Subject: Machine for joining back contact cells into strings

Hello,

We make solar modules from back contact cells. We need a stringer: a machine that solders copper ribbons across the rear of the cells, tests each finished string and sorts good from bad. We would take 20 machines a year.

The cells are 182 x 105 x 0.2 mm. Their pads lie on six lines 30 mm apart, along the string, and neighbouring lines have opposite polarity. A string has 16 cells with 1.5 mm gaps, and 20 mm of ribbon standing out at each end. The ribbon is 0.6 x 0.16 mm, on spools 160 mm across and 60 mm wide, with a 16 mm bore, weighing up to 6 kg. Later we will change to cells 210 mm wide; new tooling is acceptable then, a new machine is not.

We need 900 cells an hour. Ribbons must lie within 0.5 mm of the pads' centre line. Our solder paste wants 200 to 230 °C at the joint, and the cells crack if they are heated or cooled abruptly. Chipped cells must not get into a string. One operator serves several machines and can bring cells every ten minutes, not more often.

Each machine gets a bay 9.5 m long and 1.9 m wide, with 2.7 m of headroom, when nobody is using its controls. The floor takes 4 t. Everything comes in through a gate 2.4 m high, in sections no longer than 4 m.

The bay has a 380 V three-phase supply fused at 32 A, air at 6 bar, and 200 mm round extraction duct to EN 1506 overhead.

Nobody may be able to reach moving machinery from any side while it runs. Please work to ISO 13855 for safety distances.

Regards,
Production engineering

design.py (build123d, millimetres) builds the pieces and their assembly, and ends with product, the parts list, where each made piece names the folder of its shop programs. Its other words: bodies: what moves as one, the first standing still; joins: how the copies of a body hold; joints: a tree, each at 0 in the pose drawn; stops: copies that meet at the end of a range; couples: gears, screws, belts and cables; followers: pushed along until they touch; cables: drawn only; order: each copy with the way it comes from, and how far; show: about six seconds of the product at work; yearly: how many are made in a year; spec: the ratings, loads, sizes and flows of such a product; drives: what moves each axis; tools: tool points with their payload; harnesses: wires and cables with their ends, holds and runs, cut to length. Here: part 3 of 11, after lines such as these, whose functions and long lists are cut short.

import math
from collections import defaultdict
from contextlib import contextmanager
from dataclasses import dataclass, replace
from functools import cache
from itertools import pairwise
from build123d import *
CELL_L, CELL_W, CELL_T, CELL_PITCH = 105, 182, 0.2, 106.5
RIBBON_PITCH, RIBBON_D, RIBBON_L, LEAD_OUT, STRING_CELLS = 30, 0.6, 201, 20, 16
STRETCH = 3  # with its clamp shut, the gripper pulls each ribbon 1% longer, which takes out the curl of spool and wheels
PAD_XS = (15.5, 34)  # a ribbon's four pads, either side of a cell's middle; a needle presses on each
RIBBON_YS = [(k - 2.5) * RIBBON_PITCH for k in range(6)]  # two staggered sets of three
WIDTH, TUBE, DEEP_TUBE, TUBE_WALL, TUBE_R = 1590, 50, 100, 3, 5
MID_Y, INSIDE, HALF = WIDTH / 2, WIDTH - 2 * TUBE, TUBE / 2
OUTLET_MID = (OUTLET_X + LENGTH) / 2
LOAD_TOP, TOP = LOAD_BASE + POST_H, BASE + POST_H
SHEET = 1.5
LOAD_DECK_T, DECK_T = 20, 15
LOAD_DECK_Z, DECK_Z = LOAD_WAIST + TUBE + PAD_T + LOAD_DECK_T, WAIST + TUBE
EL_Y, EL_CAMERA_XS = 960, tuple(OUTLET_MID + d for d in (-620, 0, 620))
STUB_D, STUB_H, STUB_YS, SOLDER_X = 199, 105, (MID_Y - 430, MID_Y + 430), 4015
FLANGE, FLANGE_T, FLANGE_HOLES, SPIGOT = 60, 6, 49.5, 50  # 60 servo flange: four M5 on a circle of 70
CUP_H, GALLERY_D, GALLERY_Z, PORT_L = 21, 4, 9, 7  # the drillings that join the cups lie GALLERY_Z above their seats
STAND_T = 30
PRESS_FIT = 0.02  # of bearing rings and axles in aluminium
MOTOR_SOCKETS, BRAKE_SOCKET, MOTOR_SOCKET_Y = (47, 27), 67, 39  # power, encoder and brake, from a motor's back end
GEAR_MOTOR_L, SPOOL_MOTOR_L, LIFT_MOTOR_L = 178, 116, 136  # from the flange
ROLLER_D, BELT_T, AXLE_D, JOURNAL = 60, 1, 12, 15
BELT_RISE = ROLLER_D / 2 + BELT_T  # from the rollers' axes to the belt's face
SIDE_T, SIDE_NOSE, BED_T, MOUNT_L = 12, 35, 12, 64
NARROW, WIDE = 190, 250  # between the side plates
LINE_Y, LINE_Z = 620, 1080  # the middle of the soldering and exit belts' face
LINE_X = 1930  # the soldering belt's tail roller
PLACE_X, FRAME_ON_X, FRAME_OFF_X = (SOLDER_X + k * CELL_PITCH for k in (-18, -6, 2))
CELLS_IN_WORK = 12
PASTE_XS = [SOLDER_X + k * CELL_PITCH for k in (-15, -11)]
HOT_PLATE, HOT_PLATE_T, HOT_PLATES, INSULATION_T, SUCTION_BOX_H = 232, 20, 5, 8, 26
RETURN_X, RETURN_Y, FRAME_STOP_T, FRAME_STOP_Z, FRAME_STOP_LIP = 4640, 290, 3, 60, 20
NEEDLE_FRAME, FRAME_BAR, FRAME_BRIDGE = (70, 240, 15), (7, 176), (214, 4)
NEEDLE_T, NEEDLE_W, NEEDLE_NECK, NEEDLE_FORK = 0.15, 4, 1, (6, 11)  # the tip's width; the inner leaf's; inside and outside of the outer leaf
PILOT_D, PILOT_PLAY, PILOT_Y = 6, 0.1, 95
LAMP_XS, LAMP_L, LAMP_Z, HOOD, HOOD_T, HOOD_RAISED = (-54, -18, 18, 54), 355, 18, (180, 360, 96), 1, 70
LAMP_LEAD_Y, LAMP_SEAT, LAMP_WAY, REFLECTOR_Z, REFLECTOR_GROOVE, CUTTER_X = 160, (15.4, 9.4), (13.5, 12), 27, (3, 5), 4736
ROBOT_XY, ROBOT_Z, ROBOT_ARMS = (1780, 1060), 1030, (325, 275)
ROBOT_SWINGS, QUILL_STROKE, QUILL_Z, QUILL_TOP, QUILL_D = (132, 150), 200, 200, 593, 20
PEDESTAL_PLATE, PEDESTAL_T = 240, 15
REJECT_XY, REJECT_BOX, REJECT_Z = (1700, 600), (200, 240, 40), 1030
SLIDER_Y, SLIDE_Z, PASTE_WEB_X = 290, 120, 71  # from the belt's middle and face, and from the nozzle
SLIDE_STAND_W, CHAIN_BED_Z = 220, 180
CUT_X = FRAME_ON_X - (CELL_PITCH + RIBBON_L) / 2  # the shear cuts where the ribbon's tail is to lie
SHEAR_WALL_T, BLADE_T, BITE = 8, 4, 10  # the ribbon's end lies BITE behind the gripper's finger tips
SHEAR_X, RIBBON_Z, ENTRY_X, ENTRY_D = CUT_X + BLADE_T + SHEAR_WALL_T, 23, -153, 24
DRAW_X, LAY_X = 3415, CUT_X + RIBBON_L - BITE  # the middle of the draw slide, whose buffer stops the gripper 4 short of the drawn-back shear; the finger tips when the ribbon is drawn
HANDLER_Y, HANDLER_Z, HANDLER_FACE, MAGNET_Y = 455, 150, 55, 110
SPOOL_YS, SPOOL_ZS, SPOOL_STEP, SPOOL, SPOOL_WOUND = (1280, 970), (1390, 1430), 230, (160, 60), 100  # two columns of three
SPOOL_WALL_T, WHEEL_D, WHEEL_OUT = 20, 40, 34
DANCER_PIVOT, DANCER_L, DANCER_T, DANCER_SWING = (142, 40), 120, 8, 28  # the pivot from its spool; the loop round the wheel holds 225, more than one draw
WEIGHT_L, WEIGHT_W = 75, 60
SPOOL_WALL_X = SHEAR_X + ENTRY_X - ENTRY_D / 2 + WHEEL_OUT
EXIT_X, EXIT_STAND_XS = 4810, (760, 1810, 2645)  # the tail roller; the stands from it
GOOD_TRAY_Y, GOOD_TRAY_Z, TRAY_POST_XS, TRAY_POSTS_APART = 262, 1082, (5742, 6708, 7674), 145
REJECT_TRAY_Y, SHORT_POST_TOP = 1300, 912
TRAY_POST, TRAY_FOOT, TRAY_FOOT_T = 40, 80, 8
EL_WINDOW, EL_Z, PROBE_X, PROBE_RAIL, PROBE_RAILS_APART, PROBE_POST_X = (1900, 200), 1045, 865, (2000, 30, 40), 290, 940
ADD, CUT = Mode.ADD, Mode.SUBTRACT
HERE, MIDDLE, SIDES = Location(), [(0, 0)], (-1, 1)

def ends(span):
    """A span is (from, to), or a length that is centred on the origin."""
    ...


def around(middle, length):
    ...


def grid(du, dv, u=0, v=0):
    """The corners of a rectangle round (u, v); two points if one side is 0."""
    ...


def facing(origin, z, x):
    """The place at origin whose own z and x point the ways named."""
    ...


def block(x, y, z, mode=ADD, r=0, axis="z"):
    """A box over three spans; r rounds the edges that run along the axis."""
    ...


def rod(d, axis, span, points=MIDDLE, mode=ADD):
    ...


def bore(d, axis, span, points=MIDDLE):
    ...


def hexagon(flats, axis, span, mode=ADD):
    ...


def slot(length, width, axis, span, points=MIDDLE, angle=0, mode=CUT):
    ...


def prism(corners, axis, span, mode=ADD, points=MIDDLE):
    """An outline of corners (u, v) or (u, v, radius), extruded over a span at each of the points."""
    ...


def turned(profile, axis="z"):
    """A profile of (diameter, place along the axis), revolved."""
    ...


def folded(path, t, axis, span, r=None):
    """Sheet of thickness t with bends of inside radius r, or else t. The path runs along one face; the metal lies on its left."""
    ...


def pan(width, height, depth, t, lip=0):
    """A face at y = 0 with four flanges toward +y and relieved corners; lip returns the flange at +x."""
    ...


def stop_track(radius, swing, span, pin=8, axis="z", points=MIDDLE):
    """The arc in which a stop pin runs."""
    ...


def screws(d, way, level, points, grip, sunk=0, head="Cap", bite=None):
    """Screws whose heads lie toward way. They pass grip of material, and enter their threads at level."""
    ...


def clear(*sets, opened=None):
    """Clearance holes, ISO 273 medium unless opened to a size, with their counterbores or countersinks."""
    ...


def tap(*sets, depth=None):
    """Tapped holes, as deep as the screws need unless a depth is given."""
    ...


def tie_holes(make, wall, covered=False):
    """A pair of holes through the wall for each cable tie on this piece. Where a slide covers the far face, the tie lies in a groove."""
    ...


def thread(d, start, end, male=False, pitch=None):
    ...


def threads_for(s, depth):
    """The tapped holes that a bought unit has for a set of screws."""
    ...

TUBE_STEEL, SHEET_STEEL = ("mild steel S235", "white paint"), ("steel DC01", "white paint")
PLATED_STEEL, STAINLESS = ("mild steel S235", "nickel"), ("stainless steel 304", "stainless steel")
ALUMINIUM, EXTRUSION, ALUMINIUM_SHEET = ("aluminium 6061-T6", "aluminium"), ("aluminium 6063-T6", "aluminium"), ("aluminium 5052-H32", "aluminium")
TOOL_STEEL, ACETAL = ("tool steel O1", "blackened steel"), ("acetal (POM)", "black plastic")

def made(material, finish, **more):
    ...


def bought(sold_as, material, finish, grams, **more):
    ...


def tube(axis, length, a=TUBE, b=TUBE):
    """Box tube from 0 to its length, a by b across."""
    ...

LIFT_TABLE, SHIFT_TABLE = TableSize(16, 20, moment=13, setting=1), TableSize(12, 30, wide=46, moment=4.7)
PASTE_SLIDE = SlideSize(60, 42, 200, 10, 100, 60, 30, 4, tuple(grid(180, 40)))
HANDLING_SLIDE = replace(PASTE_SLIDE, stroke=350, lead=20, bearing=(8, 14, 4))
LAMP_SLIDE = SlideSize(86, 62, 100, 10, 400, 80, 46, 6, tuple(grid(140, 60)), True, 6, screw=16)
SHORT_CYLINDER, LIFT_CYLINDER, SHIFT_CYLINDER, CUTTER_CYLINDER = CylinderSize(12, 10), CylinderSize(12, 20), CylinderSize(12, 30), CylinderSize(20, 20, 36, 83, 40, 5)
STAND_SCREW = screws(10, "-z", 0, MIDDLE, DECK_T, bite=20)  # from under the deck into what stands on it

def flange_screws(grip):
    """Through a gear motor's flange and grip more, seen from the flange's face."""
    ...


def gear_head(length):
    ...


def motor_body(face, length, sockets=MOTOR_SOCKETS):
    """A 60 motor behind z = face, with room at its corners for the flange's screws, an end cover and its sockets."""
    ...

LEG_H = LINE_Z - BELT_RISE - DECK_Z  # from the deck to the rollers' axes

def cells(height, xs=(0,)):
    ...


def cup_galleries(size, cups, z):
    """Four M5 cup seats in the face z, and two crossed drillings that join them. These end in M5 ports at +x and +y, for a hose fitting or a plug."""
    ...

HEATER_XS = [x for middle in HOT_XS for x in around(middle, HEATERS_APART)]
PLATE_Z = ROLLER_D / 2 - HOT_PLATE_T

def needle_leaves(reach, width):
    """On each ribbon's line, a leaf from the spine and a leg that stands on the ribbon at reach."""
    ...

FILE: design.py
@made("stainless spring steel 301", "stainless steel", flexible=True)
def make_needle_comb():
    """Four needles for each ribbon; each inner one is cut from the fork of an outer. Set down, the inner ones are lifted 1.2 and press with 0.13 N, the outer 3.2 and 0.09 N."""
    (inner, outer), spine, deep = PAD_XS, FRAME_BAR[0] / 2, (-NEEDLE_FRAME[2], 1)
    with BuildPart() as comb:
        block((0, spine), FRAME_BAR[1] - 8, (0, NEEDLE_T))
        needle_leaves(outer, NEEDLE_FORK[1])
        for y in RIBBON_YS:
            block((spine, outer - 3), around(y, NEEDLE_FORK[0]), deep, CUT)
        needle_leaves(inner, NEEDLE_NECK)
        for y in RIBBON_YS:
            block((inner, inner + NEEDLE_T), around(y, NEEDLE_W), (CELL_T + 0.2 - NEEDLE_FRAME[2], -4))
            for s in SIDES:
                block(around(outer, 2), (y + s * NEEDLE_W / 2, y + s * NEEDLE_FORK[1]), (deep[0], -9), CUT)
        mirror(about=Plane.YZ)
    return comb.part


def string(count, leads=()):
    """Cells about the origin, rear side up, with two staggered sets of ribbons. At the ends named in leads, the last cell's other set stands out."""
    xs = [(k - (count - 1) / 2) * CELL_PITCH for k in range(count)]
    cells(CELL_T, xs)
    reach, half, layer = RIBBON_L / 2, RIBBON_D / 2, (CELL_T, CELL_T + 0.2)
    bridges = [(x + CELL_PITCH / 2, y) for k, x in enumerate(xs[:-1]) for y in RIBBON_YS[k % 2::2]]
    prism([(-reach - STRETCH, -half), (reach, -half), (reach, half), (-reach - STRETCH, half)], "z", layer, points=bridges)
    for s in leads:
        for y in RIBBON_YS[1::2]:
            block((s * (xs[-1] + CELL_PITCH / 2 - reach), s * (xs[-1] + CELL_L / 2 + LEAD_OUT)), around(y, RIBBON_D), layer)


@bought("string of 12 cells in soldering", "silicon", "#16204a paint", 110, prop=True)
def make_string_in_work():
    with BuildPart() as work:
        string(CELLS_IN_WORK)
    return work.part


# ======================================================================== Robot
ROBOT = "four-axis SCARA robot, reach 600, stroke 200, 6 kg, servo motors with strain wave reducers"
PEDESTAL_AT = Pos(*ROBOT_XY, DECK_Z)
PEDESTAL_SCREWS = screws(10, "+z", 0, grid(PEDESTAL_PLATE - 30, PEDESTAL_PLATE - 30), PEDESTAL_T, bite=10)
ROBOT_SCREWS = screws(8, "+z", 0, grid(150, 150), 15)
GRIPPER, GRIPPER_CUPS, GRIPPER_DROP = (84, 144), (60, 120), 17
REJECT_AT = Pos(*REJECT_XY, DECK_Z)
REJECT_SCREW = screws(6, "+z", REJECT_Z - DECK_Z, MIDDLE, SHEET, head="Button")


@made(*TUBE_STEEL)
def make_pedestal_plate():
    with BuildPart() as plate:
        block(PEDESTAL_PLATE, PEDESTAL_PLATE, (0, PEDESTAL_T), r=10)
        bore(50, "z", (0, PEDESTAL_T))
        clear(PEDESTAL_SCREWS)
        tap(ROBOT_SCREWS.at(Pos(0, 0, PEDESTAL_T)), depth=PEDESTAL_T)
    return plate.part


@made(*TUBE_STEEL)
def make_pedestal_tube():
    with BuildPart() as column:
        tube("z", ROBOT_Z - DECK_Z - 2 * PEDESTAL_T, 120, 120)
    return column.part


@bought(ROBOT, "aluminium", "white paint", 8000)
def make_robot_base():
    with BuildPart() as base:
        block(180, 180, (0, 15), r=12)
        prism([(-120, -62, 15), (62, -62, 61), (62, 62, 61), (-120, 62, 15)], "z", (15, 170))
        rod(112, "z", (170, 195))
        block((-135, -120), 90, (50, 120))  # sockets for power, signals and the air line that runs inside to the forearm
        bore(70.1, "z", (165, 195))
        clear(ROBOT_SCREWS)
    return base.part


@bought(ROBOT, "aluminium", "white paint", 3000)
def make_robot_upper_arm():
    with BuildPart() as arm:
        slot(ROBOT_ARMS[0] + 110, 110, "z", (195, 255), [(ROBOT_ARMS[0] / 2, 0)], mode=ADD)
        fillet(arm.edges().group_by(Axis.Z)[-1], 10)
        rod(70, "z", (165, 195))
        bore(60.1, "z", (225, 255), [(ROBOT_ARMS[0], 0)])
    return arm.part


@bought(ROBOT, "aluminium", "white paint", 5000)
def make_robot_forearm():
    reach = ROBOT_ARMS[1]
    with BuildPart() as arm:
        slot(reach + 100, 100, "z", (262, 440), [(reach / 2, 0)], mode=ADD)
        prism([(70, 440), (190, 375, 60), (reach + 50, 375), (reach + 50, 440)], "y", 100, CUT)
        rod(86, "z", (255, 262))
        rod(60, "z", (225, 255))
        bore(44.1, "z", (262, 375), [(reach, 0)])
    return arm.part


@bought(ROBOT, "steel", "blackened steel", 400)
def make_robot_spline_nut():
    with BuildPart() as nut:
        turned([(QUILL_D + 0.1, 256), (54, 256), (54, 262), (44, 262), (44, 375), (54, 375), (54, 381), (QUILL_D + 0.1, 381)])
    return nut.part


@bought(ROBOT, "steel", "ground steel", 700)
def make_robot_quill():
    top = QUILL_TOP - 12
    with BuildPart() as quill:
        turned([(11, QUILL_Z), (QUILL_D, QUILL_Z), (QUILL_D, 244), (36, 244), (36, 256), (QUILL_D, 256), (QUILL_D, top), (36, top), (36, top + 12), (3, top + 12), (3, top), (11, top)])  # its cap takes the vacuum hose
        block((QUILL_D / 2 - 1, QUILL_D), QUILL_D, (QUILL_Z + 4, QUILL_Z + 18), CUT)  # flat for the set screw
    return quill.part


@made(*ALUMINIUM)
def make_robot_gripper():
    with BuildPart() as gripper:
        block(*GRIPPER, (-GRIPPER_DROP, -2), r=30)
        rod(34, "z", (-2, 22))
        bore(QUILL_D + 0.02, "z", (0, 22))  # H7
        bore(4.5, "z", (GALLERY_Z - GRIPPER_DROP - 3, 0))  # the vacuum comes down the hollow quill
        cup_galleries(GRIPPER, GRIPPER_CUPS, -GRIPPER_DROP)
        bore(5, "x", (0, 17), [(0, 11)])
    return gripper.part


@made(*ALUMINIUM)
def make_reject_post():
    with BuildPart() as post:
        rod(40, "z", (0, REJECT_Z - DECK_Z))
        tap(STAND_SCREW, REJECT_SCREW)
    return post.part

@made(*STAINLESS)
def make_reject_box():
    with BuildPart() as box:
        pan(*REJECT_BOX, SHEET)
        bore(6.6, "y", (0, SHEET))
    return box.part


# ======================================================================== Paste heads
# The origin of each module on the line lies on the belt's face, in the middle of its width.
BELOW = DECK_Z - LINE_Z
STAND_Y = SLIDER_Y + PASTE_SLIDE.height
SLIDE_STANDS_AT = [Pos(x, LINE_Y + STAND_Y, DECK_Z) for x in (*[x + PASTE_WEB_X for x in PASTE_XS], DRAW_X)]
SLIDE_STAND_SCREWS = STAND_SCREW.at(Pos(-80, STAND_T / 2), Pos(80, STAND_T / 2))
PASTE_X_AT = facing((PASTE_WEB_X, STAND_Y, SLIDE_Z), "-y", "-x")
PASTE_Y_AT = facing((PASTE_WEB_X - 6, 0, SLIDE_Z), "-x", "+y")
VALVE_W = 30
VALVE_SCREWS = screws(4, "-x", VALVE_W / 2, grid(0, 36, 0, 62), VALVE_W - 6, sunk=6)


def slide_stand():
    top = SLIDE_Z - BELOW
    block(SLIDE_STAND_W, (0, STAND_T), (0, top + 30))
    block(SLIDE_STAND_W / 2, (0, STAND_T), (60, top - 60), CUT, 20, "y")
    tap(SLIDE_STAND_SCREWS)
    clear(PASTE_SLIDE.base_screws(STAND_T).at(facing((0, 0, top), "-y", "-x")))


@made(*ALUMINIUM)
def make_slide_stand():
    with BuildPart() as stand:
        slide_stand()
        tie_holes(make_slide_stand, STAND_T, covered=True)
    return stand.part


@made(*ALUMINIUM)
def make_draw_stand():
    side, top = SLIDE_STAND_W / 2, CHAIN_BED_Z - BELOW
    with BuildPart() as stand:
        prism([(-side, top - 30), (side - 20, top - 30), (side - 20, top - 150), (side, top - 150), (side, top - 120, 20), (300, top - 30), (350, top - 18), (350, top), (-side, top)], "y", (0, STAND_T))  # the drag chain's bed
        slide_stand()
        bore(20, "y", (0, STAND_T), [(LINE_X + HEATER_XS[0] - DRAW_X, LEG_H + PLATE_Z + HOT_PLATE_T / 2)])  # the first heater is drawn out through here
        tie_holes(make_draw_stand, STAND_T, covered=True)
        tap(SMALL_CHAIN.screws.at(SLIDE_STANDS_AT[2].inverse() * GRIPPER_AT * GRIP_LIFT_AT * DRAW_CHAIN.place))
    return stand.part


@made(*ALUMINIUM)
def make_paste_boom():
    with BuildPart() as boom:
        prism([(-6, -110), (6, -110), (6, SLIDER_Y - 10), (27, SLIDER_Y - 10), (27, SLIDER_Y), (-27, SLIDER_Y), (-27, SLIDER_Y - 10), (-6, SLIDER_Y - 10)], "z", 60)
        clear(*[s.seen_from(Pos(PASTE_WEB_X, 0, SLIDE_Z)) for s in (PASTE_SLIDE.slider_screws(10).at(PASTE_X_AT), PASTE_SLIDE.base_screws(12).at(PASTE_Y_AT))])
        tie_holes(make_paste_boom, 12, covered=True)
    return boom.part


@made(*ALUMINIUM)
def make_valve_plate():
    with BuildPart() as plate:
        block((VALVE_W / 2, VALVE_W / 2 + 8), 46, (34, SLIDE_Z + 24), r=4, axis="x")
        clear(PASTE_SLIDE.slider_screws(8).at(PASTE_Y_AT))
        tap(VALVE_SCREWS, depth=8)
    return plate.part


JET_VALVE = "solder paste jet valve, spring-closed needle, 24 V, with 30 ml syringe"


@bought(JET_VALVE, "stainless steel", "stainless steel", 380)
def make_jet_valve():
    with BuildPart() as valve:
        block(VALVE_W, 32, (30, 96), r=3)
        block(18, (-50, 12), (18, 30), r=4)  # paste channel
        turned([(0, 4), (2, 4), (8, 12), (12, 12), (12, 18), (0, 18)])  # nozzle
        rod(16, "z", (96, 112))  # stroke setting
        clear(VALVE_SCREWS)
    return valve.part


@bought(JET_VALVE, "PP", "#d9a040 plastic", 120)
def make_paste_syringe():
    with BuildPart() as syringe:
        turned([(0, 0), (8, 0), (8, 10), (25, 22), (25, 120), (34, 120), (34, 132), (8, 132), (8, 142), (0, 142)])
    return syringe.part


# ======================================================================== Ribbon spools
SPOOL_WALL_AT = Pos(SPOOL_WALL_X, 0, 0)
SPOOLS = [(SPOOL_YS[k % 2], SPOOL_ZS[k % 2] + k // 2 * SPOOL_STEP, LINE_Y + y) for k, y in enumerate(reversed(RIBBON_YS))]  # the spool's y and z, and its ribbon's y
SPOOL_LEG, SPOOL_OUT = (1080, 1400), 10
GUIDE_DROP = DANCER_L + WHEEL_D - DANCER_PIVOT[1]  # of a guide wheel below its spool
DANCER_SENSOR = (-60, -56)  # from the pivot: the spool's motor pays out until the weight covers it, with the loop full
SPOOL_WALL_SCREWS = STAND_SCREW.at(*[Pos(SPOOL_WALL_T / 2, y, DECK_Z) for y in (SPOOL_LEG[0] + 30, SPOOL_LEG[1] - 30)])
SPOOL_TOP_SCREWS = screws(6, "-x", SPOOL_WALL_T, grid(600, 0, 1000, TOP - HALF), SPOOL_WALL_T)
SPOOL_MOTOR = "stepper motor with planetary gearbox 60, ratio 5, 24 V 2 A, spool shaft 16"
SPOOL_END = SPOOL_WALL_T + SPOOL_OUT + SPOOL[1]  # from the motor's flange


def spool_motor_at(y, z):
    return facing((SPOOL_WALL_T, y, z), "-x", "+y")


@made(*TUBE_STEEL)
def make_spool_bearer():
    with BuildPart() as bearer:
        tube("y", INSIDE)
        tap(SPOOL_TOP_SCREWS.seen_from(Pos(SPOOL_WALL_T + HALF, TUBE, TOP - HALF)))
        tie_holes(make_spool_bearer, TUBE_WALL)
    return bearer.part


@made(*ALUMINIUM)
def make_spool_wall():
    through, low, rear = (0, SPOOL_WALL_T), SPOOL_ZS[0] - GUIDE_DROP - 15, SPOOL_YS[0] + 220
    pivots = [(y + DANCER_PIVOT[0], z + DANCER_PIVOT[1]) for y, z, _ in SPOOLS]
    with BuildPart() as wall:
        prism([(SPOOL_LEG[0], DECK_Z), (SPOOL_LEG[1], DECK_Z), (rear, low), (rear, TOP - 220), (rear - 60, TOP - 115), (rear - 170, TOP - 8),
               (LINE_Y - 90, TOP - 8), (LINE_Y - 90, TOP - 300), (LINE_Y + 50, low), (SPOOL_LEG[0], low, 40)], "x", through)
        block(through, (SPOOL_LEG[0] + 70, SPOOL_LEG[1] - 70), (DECK_Z + 80, low - 40), CUT, 30, "x")
        bore(SPIGOT + 0.03, "x", through, [(y, z) for y, z, _ in SPOOLS])
        bore(6, "x", through, pivots + [(ribbon + WHEEL_D / 2, z - GUIDE_DROP) for _, z, ribbon in SPOOLS])
        bore(8, "x", through, [(y + DANCER_SENSOR[0], z + DANCER_SENSOR[1]) for y, z in pivots])
        stop_track(DANCER_L, around(270, 2 * (DANCER_SWING - math.degrees(1 / DANCER_L))), (0, 5), 8, "x", pivots)
        tap(flange_screws(0).at(*[spool_motor_at(y, z) for y, z, _ in SPOOLS]))
        clear(SPOOL_TOP_SCREWS)
        tap(SPOOL_WALL_SCREWS)
        tie_holes(make_spool_wall, SPOOL_WALL_T)
    return wall.part


@bought(SPOOL_MOTOR, "aluminium and steel", "black paint", 1600)
def make_spool_motor():
    with BuildPart() as motor:
        gear_head(50)
        motor_body(-50, SPOOL_MOTOR_L - 50, MOTOR_SOCKETS[:1])
        bore(24.1, "z", (-40, 7))
        clear(flange_screws(0))
    return motor.part


@bought(SPOOL_MOTOR, "steel", "steel", 330, threads=[thread(10, (0, 0, SPOOL_END - 2), (0, 0, SPOOL_END + 16), True)])
def make_spool_shaft():
    shoulder = SPOOL_END - SPOOL[1]
    with BuildPart() as shaft:
        turned([(0, -40), (24, -40), (24, shoulder), (16, shoulder), (16, SPOOL_END - 2), (10, SPOOL_END - 2), (10, SPOOL_END + 16), (0, SPOOL_END + 16)])
    return shaft.part


@bought("spool 160 x 60, bore 16, with tinned copper ribbon 0.6 x 0.16", "ABS and copper", "#3a62b0 plastic", 2200, prop=True)
def make_ribbon_spool():
    d, width = SPOOL
    with BuildPart() as spool:
        turned([(16.1, 0), (d, 0), (d, 5), (SPOOL_WOUND, 5), (SPOOL_WOUND, width - 5), (d, width - 5), (d, width), (16.1, width)])
    return spool.part


@bought("knurled hand nut M10, 40 across", "steel", "blackened steel", 90, threads=[thread(10, (0, 0, 0), (0, 0, 16))])
def make_spool_nut():
    with BuildPart() as nut:
        turned([(10, 0), (30, 0), (30, 6), (40, 7), (40, 15), (38, 16), (10, 16)])
    return nut.part


def shoulder_screw(length):
    turned([(0, -11), (6, -11), (6, 0), (8, 0), (8, length), (13, length), (13, length + 5.5), (0, length + 5.5)])
    hexagon(4, "z", (length + 2, length + 5.5), CUT)


@bought("ground shoulder bolt 8 x 40, M6", "alloy steel", "blackened steel", 22, threads=[thread(6, (0, 0, 0), (0, 0, -11), True)])
def make_wheel_bolt():
    with BuildPart() as bolt:
        shoulder_screw(WHEEL_OUT + 6)
    return bolt.part


@bought("ground shoulder bolt 8 x 8, M6", "alloy steel", "blackened steel", 10, threads=[thread(6, (0, 0, 0), (0, 0, -11), True)])
def make_dancer_bolt():
    with BuildPart() as bolt:
        shoulder_screw(DANCER_T + 0.2)
    return bolt.part


@made("acetal (POM)", "white plastic")
def make_ribbon_wheel():
    root, rim = WHEEL_D - RIBBON_D, WHEEL_D + 6
    with BuildPart() as wheel:
        turned([(8.1, 0.1), (16, 0.1), (16, WHEEL_OUT - 6), (rim, WHEEL_OUT - 6), (rim, WHEEL_OUT - 4), (root, WHEEL_OUT - 1), (root, WHEEL_OUT + 1), (rim, WHEEL_OUT + 4),
                (rim, WHEEL_OUT + 5.9), (8.1, WHEEL_OUT + 5.9)])
    return wheel.part


@made("brass C360", "brass")
def make_dancer_arm():
    """A bell crank: the wheel hangs at +x, and the weight at +y keeps 0.4 to 0.9 N in the ribbon."""
    thick, w, half, (near, far) = (0, DANCER_T), 8, WEIGHT_W / 2, around(WEIGHT_L, WEIGHT_W)
    with BuildPart() as arm:
        prism([(-w, -w, 7), (DANCER_L + w, -w, 7), (DANCER_L + w, w, 7), (w, w, 10), (w, near, 8), (half, near, 10), (half, far, 20), (-half, far, 20), (-half, near, 10), (-w, near, 8)], "z", thick)
        bore(8.05, "z", thick)
        bore(6, "z", thick, [(DANCER_L, 0)])
    return arm.part


# ======================================================================== Ribbon clamp, shear and gripper
JAW_FRONT, CLAMP_FRONT = 61, 70  # the front of the shear and jaw cylinders, and of the clamps'
OVERTRAVEL = 1  # clamps and jaw meet the ribbon, and magnets their frame, so far before their pistons bottom
PAD_PROUD = 0.2  # a clamp's far pad, so that its web springs enough to give it a share of the force
CLAMP_WALL, SHEAR_WALL, SHELF_Z, CLAMP_Y, COMB_Z = (-87, -75), (-SHEAR_WALL_T, 0), 110, 30, 3
CLAMPS_AT = [facing((CLAMP_WALL[0], s * CLAMP_Y, CLAMP_FRONT), "+z", "-x") for s in SIDES]  # one for each set: the idle set stays held while the other is drawn
SHEAR_AT = facing((SHEAR_WALL[0], 0, JAW_FRONT), "+z", "-x")
SHEAR_SLIDE_AT = facing((SHEAR_WALL[0] - SHIFT_CYLINDER.plate - SHIFT_CYLINDER.stroke, 0, SHELF_Z), "-x", "+z")
RIBBON_TABLE_T = 12
RIBBON_TABLE_SCREWS = screws(5, "+z", -BELT_T, grid(60, WIDE + SIDE_T, -120), RIBBON_Z + BELT_T - 6, sunk=6)
CLAMP_WALL_SCREWS = screws(5, "-z", RIBBON_Z, grid(0, 200, sum(CLAMP_WALL) / 2), RIBBON_TABLE_T - 6, sunk=6)
CHANNEL, CHANNEL_H, CHANNEL_R, CHANNEL_STEP = 0.9, 4, 0.15, 0.3  # the channels' floors are stepped, so that a set's ribbons are cut one after another
BLADE_WAY, BLADE_PLAY, BLADE_L, HEEL = (2 * BLADE_T, 184), 0.03, 178, (8, 12)  # half of the way lies in the anvil; the blade's heels never leave it
COMB_SLOT, BLADE_EDGE = (2 * RIBBON_Z + 10, 2.5), RIBBON_Z + 7 - JAW_FRONT
ANVIL_SCREWS = screws(4, "+x", SHEAR_WALL[0], grid(196, 0, 0, RIBBON_Z - 3), 3.5, sunk=4.5)
ENTRY_Z, ENTRY_W, ENTRY_AXLE = RIBBON_Z + ENTRY_D / 2 + 0.5, 180, 8
ENTRY_PLAY = 0.5  # at each end of the acetal roller, which grows when the machine is warm
JAW_TIP_Z = RIBBON_Z + SHORT_CYLINDER.stroke - OVERTRAVEL
TAIL_GUIDE_X, TAIL_GUIDE_L, TAIL_GUIDE_ZS = CUT_X + CELL_PITCH - 2 * STRETCH, 50, (1.2, 14)  # a tail leaves its lip in the last 6 of the belt's step
TAIL_LIP_Z, TAIL_SLOPE, TAIL_SLOT_H, TAIL_FLARE = 1.7, 5, 3, 60  # each groove is a slot under a vee that leads the ribbon in
TAIL_MOUTH = CHANNEL / 2 + (TAIL_GUIDE_ZS[1] - TAIL_SLOT_H) * math.tan(math.radians(TAIL_FLARE / 2))
TAIL_SLOT = [(-CHANNEL / 2, TAIL_SLOT_H), (-CHANNEL / 2, 0, CHANNEL_R), (CHANNEL / 2, 0, CHANNEL_R), (CHANNEL / 2, TAIL_SLOT_H)]
TAIL_GROOVE = [*TAIL_SLOT, (TAIL_MOUTH, TAIL_GUIDE_ZS[1]), (-TAIL_MOUTH, TAIL_GUIDE_ZS[1])]
TAIL_GUIDE_SCREWS = screws(5, "+z", -BELT_T, grid(0, WIDE + SIDE_T, -TAIL_GUIDE_L / 2), TAIL_GUIDE_ZS[1] + BELT_T - 7, sunk=7)


@made(*ALUMINIUM)
def make_ribbon_table():
    span = (ENTRY_X - 12, CLAMP_WALL[1])
    with BuildPart() as table:
        block(span, WIDE + 2 * SIDE_T + 4, (-BELT_T, RIBBON_Z))
        block(span, WIDE, (-BELT_T, RIBBON_Z - RIBBON_TABLE_T), CUT)  # the pasted cells pass under it
        for s in SIDES:
            block(around(ENTRY_X, 24), (s * (ENTRY_W / 2 + ENTRY_PLAY), s * (ENTRY_W / 2 + 10)), (RIBBON_Z, ENTRY_Z + 10))
        bore(ENTRY_AXLE - PRESS_FIT, "y", ENTRY_W + 20, [(ENTRY_X, ENTRY_Z)])
        clear(RIBBON_TABLE_SCREWS, CLAMP_WALL_SCREWS)
    return table.part


@bought("hardened ground shaft 8 x 200", "bearing steel", "ground steel", 79)
def make_entry_axle():
    with BuildPart() as axle:
        rod(ENTRY_AXLE, "y", ENTRY_W + 20)
    return axle.part


@made("acetal (POM)", "white plastic")
def make_entry_roller():
    grooves = [p for y in RIBBON_YS for p in ((ENTRY_D, y - 3), (ENTRY_D - 3, y - 1), (ENTRY_D - 3, y + 1), (ENTRY_D, y + 3))]
    with BuildPart() as roller:
        turned([(8.1, -ENTRY_W / 2), (ENTRY_D, -ENTRY_W / 2), *grooves, (ENTRY_D, ENTRY_W / 2), (8.1, ENTRY_W / 2)], "y")
    return roller.part


@made(*ALUMINIUM)
def make_clamp_wall():
    with BuildPart() as wall:
        prism([(-110, RIBBON_Z), (110, RIBBON_Z), (110, 45), (62, SHELF_Z), (-62, SHELF_Z), (-110, 45)], "x", CLAMP_WALL)
        block(CLAMP_WALL, 176, (RIBBON_Z, RIBBON_Z + 4), CUT)
        block((CLAMP_WALL[1], -55), 64, (SHELF_Z - 8, SHELF_Z))
        tap(CLAMP_WALL_SCREWS, SHORT_CYLINDER.body_screws.at(*CLAMPS_AT), SHIFT_CYLINDER.body_screws.at(SHEAR_SLIDE_AT))
    return wall.part


@made(*ACETAL)
def make_clamp_bar():
    """Its three pads press one set; the far one stands proud, and the web springs. The other set's bar, turned about, passes beside the web, and that one's cylinder above it."""
    top, tip, web, half = -SHORT_CYLINDER.plate, JAW_TIP_Z - CLAMP_FRONT, (19, 25), SHORT_CYLINDER.wide / 2
    pads = [-y - CLAMP_Y for y in RIBBON_YS[::2]]
    with BuildPart() as bar:
        prism([(8, -23), (web[0], -23, 3.5), (web[0], -half), (web[1], -half), (web[1], half), (web[0], half), (web[0], 23, 3.5), (8, 23)], "z", (top - 7, top))
        block(web, (min(pads) - 5, max(pads) + 5), (tip + 3, top))
        block(web, (min(pads) - 5, -half), (top - SHORT_CYLINDER.stroke, top), CUT)
        for y in pads:
            block(web, around(y, 10), (tip + PAD_PROUD * (y > min(pads)), tip + 3))
        clear(SHORT_CYLINDER.plate_screws(7))
    return bar.part


@made(*ALUMINIUM)
def make_shear_wall():
    with BuildPart() as wall:
        prism([(-106, COMB_Z), (106, COMB_Z), (106, 40), (30, 100, 10), (30, SHELF_Z + 24), (-30, SHELF_Z + 24), (-30, 100, 10), (-106, 40)], "x", SHEAR_WALL)
        slot(*COMB_SLOT, "x", SHEAR_WALL, [(y, 0) for y in RIBBON_YS], 90)  # a comb that lets each cut tail down into the tail guide
        tap(SHORT_CYLINDER.body_screws.at(SHEAR_AT))
        clear(ANVIL_SCREWS, SHIFT_CYLINDER.plate_screws(3.5, 4.5, SHIFT_CYLINDER.stroke).at(SHEAR_SLIDE_AT))
    return wall.part


@made(*TOOL_STEEL)
def make_shear_anvil():
    with BuildPart() as anvil:
        block((-38, SHEAR_WALL[0]), 208, (RIBBON_Z - 8, RIBBON_Z + 2))
        block(around(SHEAR_WALL[0], BLADE_WAY[0]), BLADE_WAY[1], (RIBBON_Z - 8, RIBBON_Z + 2), CUT, 2)  # the blade's way
        for k, y in enumerate(RIBBON_YS):
            block((-38, SHEAR_WALL[0]), around(y, CHANNEL), (RIBBON_Z - k // 2 * CHANNEL_STEP, RIBBON_Z + CHANNEL_H), CUT, CHANNEL_R, "x")
        tap(ANVIL_SCREWS)
    return anvil.part


@made(*TOOL_STEEL)
def make_shear_blade():
    top, edge, back, face = -SHORT_CYLINDER.plate, BLADE_EDGE, BLADE_PLAY, BLADE_T - BLADE_PLAY
    with BuildPart() as blade:
        prism([(back, top), (20, top), (20, top - 6), (face, top - 6, 1), (face, edge - HEEL[1]), (back, edge - HEEL[1])], "y", BLADE_L)
        prism([(back, edge - HEEL[1]), (face, edge - HEEL[1]), (face, edge), (back, edge + 3)], "y", BLADE_L - 2 * HEEL[0], CUT)  # the bevelled edge, between the heels
        clear(SHORT_CYLINDER.plate_screws(6))
    return blade.part


@made("aluminium 6061-T6", "dark grey anodised")
def make_tail_guide():
    """Bridges the belt behind the shear. The ribbons are lowered into its grooves, which keep each cut tail in line, and off the paste, until its cell is under the setter."""
    span, (under, top) = (-TAIL_GUIDE_L, 0), TAIL_GUIDE_ZS
    with BuildPart() as guide:
        block(span, WIDE + 2 * SIDE_T + 4, (-BELT_T, top))
        block(span, WIDE, (-BELT_T, under), CUT)
        with BuildPart(mode=Mode.PRIVATE) as grooves:
            prism(TAIL_GROOVE, "x", 3 * TAIL_GUIDE_L, points=[(y, 0) for y in RIBBON_YS])
        add(Pos(0, 0, TAIL_LIP_Z) * Rot(0, TAIL_SLOPE, 0) * grooves.part, mode=CUT)
        clear(TAIL_GUIDE_SCREWS)
    return guide.part


# The gripper's origin lies under its finger tips.
GRIP_WALL, JAW_PAD, FINGER_YS = (26, 38), (3, 9), RIBBON_YS[::2]  # nothing overhangs the tips, so the needle frame comes down beside them
FINGER = [(0, RIBBON_Z - 2), (14, RIBBON_Z - 2), (GRIP_WALL[0], 36, 1), (GRIP_WALL[1], 36), (GRIP_WALL[1], 40), (24.5, 40), (10.5, RIBBON_Z, 1), (2, RIBBON_Z), (0, RIBBON_Z - 1)]
GRIP_MID, GRIP_FLANGE_Y = sum(GRIP_WALL) / 2, 160
GRIPPER_AT = Pos(LAY_X, LINE_Y, LINE_Z)
DRAW_AT = facing((DRAW_X, LINE_Y + STAND_Y, LINE_Z + SLIDE_Z), "-y", "+x")
GRIP_LIFT_AT = facing((GRIP_MID, SLIDER_Y, SLIDE_Z - 5), "+z", "-y")
GRIP_LINK_Z = SLIDE_Z - 5 - LIFT_TABLE.plate - 10
GRIP_SHIFT_AT = facing((GRIP_MID, GRIP_FLANGE_Y + SHIFT_TABLE.plate + SHIFT_TABLE.stroke, GRIP_LINK_Z), "+y", "-z")
JAW_AT = facing((GRIP_WALL[0], FINGER_YS[1], JAW_FRONT), "+z", "-x")


@made(*ALUMINIUM)
def make_gripper_link():
    with BuildPart() as link:
        block(around(GRIP_MID, 50), (205, SLIDER_Y - 2), (GRIP_LINK_Z, GRIP_LINK_Z + 10), r=4)
        tap(SHIFT_TABLE.body_screws.at(GRIP_SHIFT_AT), depth=10)
        clear(LIFT_TABLE.plate_screws(10).at(GRIP_LIFT_AT))
    return link.part


FINGER_SCREWS = screws(4, "-z", 40, grid(0, RIBBON_PITCH, GRIP_MID, FINGER_YS[1]), 4, head="Countersunk")


@made(*ALUMINIUM)
def make_gripper_arm():
    with BuildPart() as arm:
        prism([(-55, 40), (25, 40), (70, GRIP_LINK_Z - 26, 20), (GRIP_FLANGE_Y, GRIP_LINK_Z - 26), (GRIP_FLANGE_Y, GRIP_LINK_Z - 1), (-55, GRIP_LINK_Z - 1)], "x", GRIP_WALL)
        block(around(GRIP_MID, 44), (GRIP_FLANGE_Y - 10, GRIP_FLANGE_Y), (GRIP_LINK_Z - 26, GRIP_LINK_Z - 1))
        tap(FINGER_SCREWS, SHORT_CYLINDER.body_screws.at(JAW_AT))
        clear(SHIFT_TABLE.plate_screws(10, out=SHIFT_TABLE.stroke).at(GRIP_SHIFT_AT))
    return arm.part


@made(*TOOL_STEEL)
def make_fixed_jaw():
    """Lowered, the fingers stand 1.8 over the cell. They lean over the next frame's needles, so that they can draw off the ribbons lengthwise."""
    with BuildPart() as jaw:
        prism(FINGER, "y", (FINGER_YS[0] - 4, FINGER_YS[2] + 4))
        for near, far in pairwise(FINGER_YS):
            block((0, GRIP_WALL[1]), (near + 4, far - 4), (0, 36), CUT)
        clear(FINGER_SCREWS)
    return jaw.part


@made(*TOOL_STEEL)
def make_moving_jaw():
    top = -SHORT_CYLINDER.plate
    with BuildPart() as jaw:
        block((6, GRIP_WALL[0] - JAW_PAD[0]), 4 * RIBBON_PITCH + 8, (top - 6, top))
        for y in FINGER_YS:
            block(tuple(GRIP_WALL[0] - x for x in JAW_PAD), around(y - FINGER_YS[1], 8), (JAW_TIP_Z - JAW_FRONT, top - 6))
        clear(SHORT_CYLINDER.plate_screws(6))
    return jaw.part


# ======================================================================== Frame handlers
HANDLERS_AT = [Pos(x, HANDLER_Y, LINE_Z) for x in (FRAME_ON_X, FRAME_OFF_X)]
HANDLER_SLIDE_AT = facing((HANDLER_FACE, 0, HANDLER_Z), "-x", "-y")
HANDLER_LEG = (60 - HANDLER_Y, 130 - HANDLER_Y)
HANDLER_SCREWS = STAND_SCREW.at(*[Pos(HANDLER_FACE + STAND_T / 2, y, BELOW) for y in around(sum(HANDLER_LEG) / 2, 40)])
HANDLER_FRONT = HANDLER_Z - 5
HANDLER_PARKED = HANDLER_Y - RETURN_Y
HANDLER_CYLINDER_AT = facing((HANDLER_FACE - HANDLING_SLIDE.height, -HANDLER_PARKED, HANDLER_FRONT), "+z", "-x")
MAGNET_H = 15
HANDLER_STROKE = LIFT_CYLINDER.stroke - OVERTRAVEL
YOKE_DROP = HANDLER_FRONT - NEEDLE_FRAME[2] - HANDLER_STROKE - MAGNET_H


@made(*ALUMINIUM)
def make_handler_stand():
    front, back = HANDLER_LEG
    with BuildPart() as stand:
        prism([(front, BELOW), (back, BELOW), (back, 50, 30), (back + 70, HANDLER_Z - 30, 30), (110, HANDLER_Z - 30), (110, HANDLER_Z + 30), (front, HANDLER_Z + 30, 40)],
              "x", (HANDLER_FACE, HANDLER_FACE + STAND_T))
        tap(HANDLER_SCREWS)
        clear(HANDLING_SLIDE.base_screws(STAND_T).at(HANDLER_SLIDE_AT))
        tie_holes(make_handler_stand, STAND_T, covered=True)
        tap(SMALL_CHAIN.screws.at(HANDLER_CYLINDER_AT * HANDLER_CHAIN.place))
    return stand.part


@made(*ALUMINIUM)
def make_magnet_yoke():
    middle, top = LIFT_CYLINDER.thick / 2, -LIFT_CYLINDER.plate
    with BuildPart() as yoke:
        block(around(middle, 12), 2 * MAGNET_Y + 16, (-YOKE_DROP, top))
        block(around(middle, 12), 2 * PILOT_Y - 16, (-YOKE_DROP - 10, top - 10), CUT, 8, "x")
        bore(5, "z", (-YOKE_DROP, 10 - YOKE_DROP), grid(0, 2 * MAGNET_Y, middle) + grid(0, 2 * PILOT_Y, middle))
        clear(LIFT_CYLINDER.plate_screws(10))
    return yoke.part


@bought("hardened locating pin 6 x 24, taper nose, hexagon collar 7, stud M5", "stainless steel 420", "ground steel", 6, threads=[thread(5, (0, 0, 0), (0, 0, 7), True)])
def make_frame_pilot():
    """At each pick the two pilots draw a frame back into line, from up to 2 off, before the magnets touch it."""
    with BuildPart() as pin:
        turned([(0, 7), (5, 7), (5, 0), (PILOT_D, 0), (PILOT_D, -MAGNET_H - 3), (1.5, -MAGNET_H - 9), (0, -MAGNET_H - 9)])
        hexagon(7, "z", (-4, 0))
    return pin.part


@bought("holding electromagnet 20 x 15, 24 V 3 W, 25 N, stud M5", "steel", "zinc steel", 28, threads=[thread(5, (0, 0, 0), (0, 0, 7), True)])
def make_frame_magnet():
    with BuildPart() as magnet:
        turned([(0, 7), (5, 7), (5, 0), (20, 0), (20, -MAGNET_H), (0, -MAGNET_H)])
    return magnet.part


# ======================================================================== Infrared head and string cutter
SOLDER_AT, CUTTER_AT = Pos(SOLDER_X, LINE_Y, LINE_Z), Pos(CUTTER_X, LINE_Y, LINE_Z)
HOOD_END_T, HOOD_SLIDER_Z = 12, 60
LAMP_STAND_Y = HOOD[1] / 2 + LAMP_SLIDE.height
LAMP_SLIDE_AT = facing((0, LAMP_STAND_Y, HOOD_RAISED + HOOD_SLIDER_Z), "-y", "+z")
LAMP_STAND_SCREWS = STAND_SCREW.at(*[Pos(x, LAMP_STAND_Y + STAND_T / 2, BELOW) for x in ends(120)])
HOOD_SCREWS = screws(4, "+z", HOOD[2], grid(120, 0, 0, (HOOD_END_T - HOOD[1]) / 2), HOOD_T, head="Button")
SKIRT_SCREWS = [screws(4, way, s * HOOD[0] / 2, grid(0, HOOD[2] - 24, (HOOD[1] - HOOD_END_T) / 2, HOOD[2] / 2), HOOD_T, head="Button")
                for way, s in zip(("-x", "+x"), SIDES)]  # the skirts carry the head's overhang on edge
LAMP_COVER_T, LAMP_COVER_SPINE, LAMP_PRELOAD = 0.5, (42, 58), 0.3
LAMP_Y = (LAMP_L - HOOD[1]) / 2 - LAMP_PRELOAD  # the lamps' front caps stand proud of the hood, and bend the cover's fingers
LAMP_LEADS = [p for x in LAMP_XS for p in grid(0, 2 * LAMP_LEAD_Y, x, LAMP_Y)]
LAMP_COVER_SCREW = screws(4, "-y", -HOOD[1] / 2, [(0, LAMP_COVER_SPINE[0] + 6)], LAMP_COVER_T, head="Button")
REFLECTOR_TAB, REFLECTOR_REAR = (16, 45), HOOD[1] / 2 - HOOD_END_T
REFLECTOR_SCREW = screws(4, "-y", REFLECTOR_REAR, [(0, REFLECTOR_TAB[1] - 6)], HOOD_T, head="Button")
PYROMETER_SCREWS = screws(3, "-z", HOOD_T, grid(30, 0), HOOD_T)
PYROMETER_X = sum(LAMP_XS[2:]) / 2  # between two lamps it sees the bare cell, clear of the frame's bar and needles
PYROMETER_AT = Pos(PYROMETER_X, 0, HOOD[2])
HOOD_FAN, HOOD_FAN_AT = (80, 25), Pos(-15, -80, HOOD[2] + HOOD_T)
HOOD_FAN_SCREWS = screws(4, "-z", 0, [(s * 35.75, s * 35.75) for s in SIDES], HOOD_T, head="Button")
LAMP_TERMINALS, LAMP_TERMINALS_AT, LAMP_TERMINAL_YS = (20, 100, 16), Pos(-72, 5, HOOD[2] + HOOD_T), [(k - 3.5) * 10 for k in range(8)]
LAMP_TERMINAL_SCREWS = screws(4, "-z", 0, grid(0, LAMP_TERMINALS[1] - 10), HOOD_T, head="Button")
CUTTER_FACE, CUTTER_T, CUTTER_FRONT, CUTTER_L, PORTAL_W = 12, 20, 55, 240, 300
PILLAR_D, PILLAR_L, PILLARS, ANVIL_H = 6, 70, grid(0, 224, -7), 26  # two pillars in the anvil guide the blade, as in a die set
ANVIL_NOSE, ANVIL_EDGE_Z, ANVIL_STEP_Z = (-20, -3), -0.5, -6  # the anvil lies upstream of the cut, and its top is a ramp up to the edge
CUTTER_BLADE_T, CUTTER_GAP, CUTTER_OVERLAP = 6, 0.02, 1  # the stroke ends with the blade's edge CUTTER_OVERLAP past the anvil's
CUTTER_EDGE = (CUTTER_FACE - CUTTER_GAP, ANVIL_EDGE_Z - CUTTER_OVERLAP + CUTTER_CYLINDER.stroke - CUTTER_FRONT)
CUTTER_BEVEL = [(CUTTER_EDGE[0] - CUTTER_BLADE_T, CUTTER_EDGE[1] + 8), CUTTER_EDGE]
CUTTER_GUARD_SCREWS = [screws(5, way, s * PORTAL_W / 2, [(CUTTER_FACE + CUTTER_T / 2, 22)], SHEET, head="Button") for way, s in zip(("-y", "+y"), SIDES)]
CUTTER_CYLINDER_AT = facing((CUTTER_FACE, 0, CUTTER_FRONT), "+z", "-x")
CUTTER_SCREWS = STAND_SCREW.at(*[Pos(CUTTER_FACE + CUTTER_T / 2, y, BELOW) for y in ends(260)])
GAP_SENSOR_AT = Pos(CUTTER_FACE + CUTTER_T / 2, RIBBON_YS[-1] + 5, 38)  # sees the cells' margin, and so the gap between two strings
LIGHT_TRAP_W, LIGHT_TRAP_ZS = 9, (-40, 6)  # a notch under the sensor leaves nothing in its range but the cell
CUTTER_ANVIL_SCREWS = screws(5, "-x", CUTTER_FACE, grid(180, 0, 0, -16), CUTTER_FACE - ANVIL_NOSE[0] - 10, sunk=10)


@made(*ALUMINIUM)
def make_lamp_stand():
    top = HOOD_RAISED + HOOD_SLIDER_Z + 90
    with BuildPart() as stand:
        prism([(-80, BELOW), (80, BELOW), (80, BELOW + 40), (45, 20, 100), (45, top), (-45, top), (-45, 20, 100), (-80, BELOW + 40)], "y", (LAMP_STAND_Y, LAMP_STAND_Y + STAND_T))
        tap(LAMP_STAND_SCREWS)
        clear(LAMP_SLIDE.base_screws(STAND_T).at(LAMP_SLIDE_AT))
        tie_holes(make_lamp_stand, STAND_T, covered=True)
    return stand.part


def hood_end(side, seat_depth):
    """The seats keep the lamps' flat ceramic caps from turning; the reflector can grow in its groove."""
    inner = side * (HOOD[1] / 2 - HOOD_END_T)
    block(HOOD[0], (inner, side * HOOD[1] / 2), (0, HOOD[2]), r=2, axis="y")
    slot(*LAMP_SEAT, "y", (inner, inner + side * seat_depth), [(x, LAMP_Z) for x in LAMP_XS])
    block(HOOD[0], (inner, inner + side * REFLECTOR_GROOVE[1]), (REFLECTOR_Z, REFLECTOR_Z + REFLECTOR_GROOVE[0]), CUT)


@made(*ALUMINIUM)
def make_hood_end():
    with BuildPart() as end:
        hood_end(1, LAMP_Y + LAMP_L / 2 - REFLECTOR_REAR)
        tap(*SKIRT_SCREWS)
        tap(REFLECTOR_SCREW, depth=HOOD_END_T)
        clear(LAMP_SLIDE.slider_screws(HOOD_END_T).at(Pos(0, 0, -HOOD_RAISED) * LAMP_SLIDE_AT))
    return end.part


@made(*ALUMINIUM)
def make_hood_front():
    with BuildPart() as end:
        hood_end(-1, HOOD_END_T)
        slot(*LAMP_WAY, "y", (-HOOD[1] / 2, HOOD_END_T - HOOD[1] / 2), [(x, LAMP_Z + (LAMP_WAY[0] - LAMP_WAY[1]) / 2) for x in LAMP_XS], 90)  # passes the 11 tube and the leads; the seat's ends hold the cap
        tap(HOOD_SCREWS, LAMP_COVER_SCREW, depth=HOOD_END_T)
    return end.part

@made("stainless spring steel 301", "stainless steel", flexible=True)
def make_lamp_cover():
    """Four spring fingers on a flanged spine. Each presses a lamp to the floor of its rear seat with about 2 N"""
    face, (low, high), finger = -HOOD[1] / 2, LAMP_COVER_SPINE, 20
    with BuildPart() as cover:
        folded([(face, low), (face, high), (face - 10, high)], LAMP_COVER_T, "x", 2 * LAMP_XS[-1] + finger, 4 * LAMP_COVER_T)
        for x in LAMP_XS:
            block(around(x, finger), (face - LAMP_COVER_T, face), (LAMP_Z - 7, low))
        clear(LAMP_COVER_SCREW)
    return cover.part


@made(*STAINLESS)
def make_reflector():
    """A mirror over the lamps. It shades the hood, and is the floor of the chamber through which the cooling air runs. One tab fixes its rear end."""
    thick, (tab, tab_top), root = (REFLECTOR_Z, REFLECTOR_Z + HOOD_T), REFLECTOR_TAB, REFLECTOR_REAR - 4
    with BuildPart() as mirror_sheet:
        block(HOOD[0] - 2, 2 * (REFLECTOR_REAR + REFLECTOR_GROOVE[1] - 1), thick, r=2)
        block(tab + 3, (root, HOOD[1] / 2), thick, CUT)
        folded([(root, REFLECTOR_Z), (REFLECTOR_REAR, REFLECTOR_Z), (REFLECTOR_REAR, tab_top)], HOOD_T, "x", tab)
        bore(14, "z", thick, [(PYROMETER_X, 0)])  # the pyrometer looks through
        bore(10, "z", thick, LAMP_LEADS)  # the lamps' leads, and air for their caps
        clear(REFLECTOR_SCREW)
    return mirror_sheet.part


@made(*STAINLESS)
def make_lamp_hood():
    x, top = HOOD[0] / 2, (HOOD[2], HOOD[2] + HOOD_T)
    with BuildPart() as hood:
        folded([(-x, 0), (-x, HOOD[2]), (x, HOOD[2]), (x, 0)], HOOD_T, "y", HOOD[1] - 1)
        slot(100, 12, "z", top, [(0, y) for y in range(35, 140, 20)])  # vents
        bore(HOOD_FAN[0] - 4, "z", top, [tuple(HOOD_FAN_AT.position)[:2]])
        bore(14, "z", top, [(PYROMETER_X, 0)])
        bore(18, "z", top, LAMP_LEADS)
        clear(HOOD_SCREWS, *SKIRT_SCREWS, PYROMETER_SCREWS.at(PYROMETER_AT), HOOD_FAN_SCREWS.at(HOOD_FAN_AT), LAMP_TERMINAL_SCREWS.at(LAMP_TERMINALS_AT))
        tie_holes(make_lamp_hood, HOOD_T)
    return hood.part


@bought("short-wave quartz lamp 355 long, ceramic caps, 235 V 1000 W", "quartz glass", "#e8b070 paint", 41)
def make_infrared_lamp():
    with BuildPart() as lamp:
        rod(11, "y", LAMP_L - 40)
        for s in SIDES:
            slot(15, 9, "y", (s * (LAMP_L / 2 - 20), s * LAMP_L / 2), mode=ADD)
    return lamp.part


@bought("finger-safe steatite terminal strip, 8 ways 2.5 mm2, 450 V 24 A, nuts M4", "steatite", "white paint", 85, threads=threads_for(LAMP_TERMINAL_SCREWS, 10))
def make_lamp_terminal_strip():
    """The lamps' own leads end here, so that a lamp is changed without opening the harness."""
    wide, long, high = LAMP_TERMINALS
    with BuildPart() as strip:
        block(wide, long, (0, high), r=2)
        bore(4, "z", (high - 4, high), [p for y in LAMP_TERMINAL_YS for p in grid(wide / 2, 0, 0, y)])
        tap(LAMP_TERMINAL_SCREWS, depth=10)
    return strip.part


@bought("all-metal axial fan 80 x 25 with finger guard, 24 V 3 W", "aluminium", "black paint", 190, threads=threads_for(HOOD_FAN_SCREWS, 10))
def make_hood_fan():
    """Blows along the back of the reflector and out of the vents; no draught reaches the cell."""
    side, high = HOOD_FAN
    with BuildPart() as fan:
        block(side, side, (0, high), r=4)
        bore(side - 4, "z", (0, high))
        rod(34, "z", (2, high))
        with Locations(*[Rot(0, 0, angle) * Pos(25, 0, 11) * Rot(40, 0, 0) for angle in range(0, 360, 72)]):
            Box(23, 18, 1)
        for d in (46, 62):
            turned([(d, high - 2), (d + 3, high - 2), (d + 3, high), (d, high)])
        for size in ((side, 3), (3, side)):
            block(*size, (high - 2, high))
        tap(HOOD_FAN_SCREWS, depth=10)
    return fan.part


@bought("infrared thermometer 50 to 400 C, air-purged flange, 24 V", "stainless steel", "stainless steel", 110, threads=threads_for(PYROMETER_SCREWS, 6))
def make_pyrometer():
    with BuildPart() as sensor:
        slot(40, 22, "z", (HOOD_T, HOOD_T + 6), mode=ADD)
        rod(18, "z", (HOOD_T, 60))
        tap(PYROMETER_SCREWS, depth=6)
    return sensor.part


@made(*ALUMINIUM)
def make_cutter_portal():
    through, side, (x, y, ledge) = (CUTTER_FACE, CUTTER_FACE + CUTTER_T), PORTAL_W / 2, GAP_SENSOR_AT.position
    with BuildPart() as portal:
        prism([(-side, BELOW), (side, BELOW), (side, ledge), (60, ledge, 10), (50, 105), (-50, 105), (-side, 50)], "x", through)
        bore(8, "z", (0, ledge), [(x, y)])
        block(through, 236, (-3, 6), CUT, 4.2, "x")  # passes the string, but no finger
        block(through, around(y, LIGHT_TRAP_W), LIGHT_TRAP_ZS, CUT, 4.2, "x")
        block(through, 200, (BELOW + 50, -60), CUT, 20, "x")
        tap(CUTTER_SCREWS, CUTTER_ANVIL_SCREWS, *CUTTER_GUARD_SCREWS, CUTTER_CYLINDER.body_screws.at(CUTTER_CYLINDER_AT))
        tie_holes(make_cutter_portal, CUTTER_T)
    return portal.part


@made(*TOOL_STEEL)
def make_cutter_anvil():
    """It carries the next string's lead-outs through the cut, so that they stay straight. Only the leaving string's, which trail, dip with the blade."""
    with BuildPart() as anvil:
        prism([(ANVIL_NOSE[0], -ANVIL_H), (CUTTER_FACE, -ANVIL_H), (CUTTER_FACE, ANVIL_STEP_Z), (0, ANVIL_STEP_Z, 1), (0, ANVIL_EDGE_Z), ANVIL_NOSE], "y", CUTTER_L)
        bore(PILLAR_D - PRESS_FIT, "z", (-ANVIL_H, 0), PILLARS)
        clear(CUTTER_ANVIL_SCREWS)
    return anvil.part


@made(*TOOL_STEEL)
def make_cutter_blade():
    top, flange = -CUTTER_CYLINDER.plate, CUTTER_FACE + 14
    (back, _), (face, _) = CUTTER_BEVEL
    with BuildPart() as blade:
        prism([(flange, top), (back, top), *CUTTER_BEVEL, (face, top - 9, 1), (flange, top - 9)], "y", CUTTER_L)
        bore(PILLAR_D + BLADE_PLAY, "z", (top - 9, top), [(CUTTER_FACE - x, y) for x, y in PILLARS])
        clear(CUTTER_CYLINDER.plate_screws(9))
    return blade.part


@bought("hardened ground guide pillar 6 x 70", "bearing steel", "ground steel", 16)
def make_cutter_pillar():
    with BuildPart() as pillar:
        rod(PILLAR_D, "z", (0, PILLAR_L))
        chamfer(pillar.edges().filter_by(GeomType.CIRCLE), 0.5)
    return pillar.part


@made(*STAINLESS)
def make_cutter_guard():
    """Boxes the blade in against the portal, 6 above the belt."""
    face, side, top = CUTTER_FACE - CUTTER_CYLINDER.thick - 2, PORTAL_W / 2, CUTTER_FRONT - 6
    with BuildPart() as guard:
        folded([(CUTTER_FACE + CUTTER_T, -side), (face, -side), (face, side), (CUTTER_FACE + CUTTER_T, side)], SHEET, "z", (6, top - 4))
        for span in ((4 - side, -CUTTER_CYLINDER.wide / 2 - 2), (CUTTER_CYLINDER.wide / 2 + 2, CUTTER_L / 2)):  # the hoses fill the corner that is left
            folded([(face, 6), (face, top), (CUTTER_FACE - 0.5, top)], SHEET, "y", span)
        clear(*CUTTER_GUARD_SCREWS)
    return guard.part


# ======================================================================== Outlet: exit belt, trays and EL station
EXIT_AT, EL_AT = Pos(EXIT_X, LINE_Y, LINE_Z - BELT_RISE), Pos(OUTLET_MID, EL_Y, SHORT_POST_TOP)
TALL_POSTS = [p for x in TRAY_POST_XS for p in grid(0, TRAY_POSTS_APART, x, GOOD_TRAY_Y)]
REJECT_POSTS = [(x, REJECT_TRAY_Y) for x in TRAY_POST_XS]
PROBE_POSTS = grid(2 * PROBE_POST_X, PROBE_RAILS_APART, OUTLET_MID, EL_Y)
TRAY_FOOT_SCREW = screws(10, "-z", TRAY_FOOT_T, MIDDLE, TRAY_FOOT_T + DECK_T)
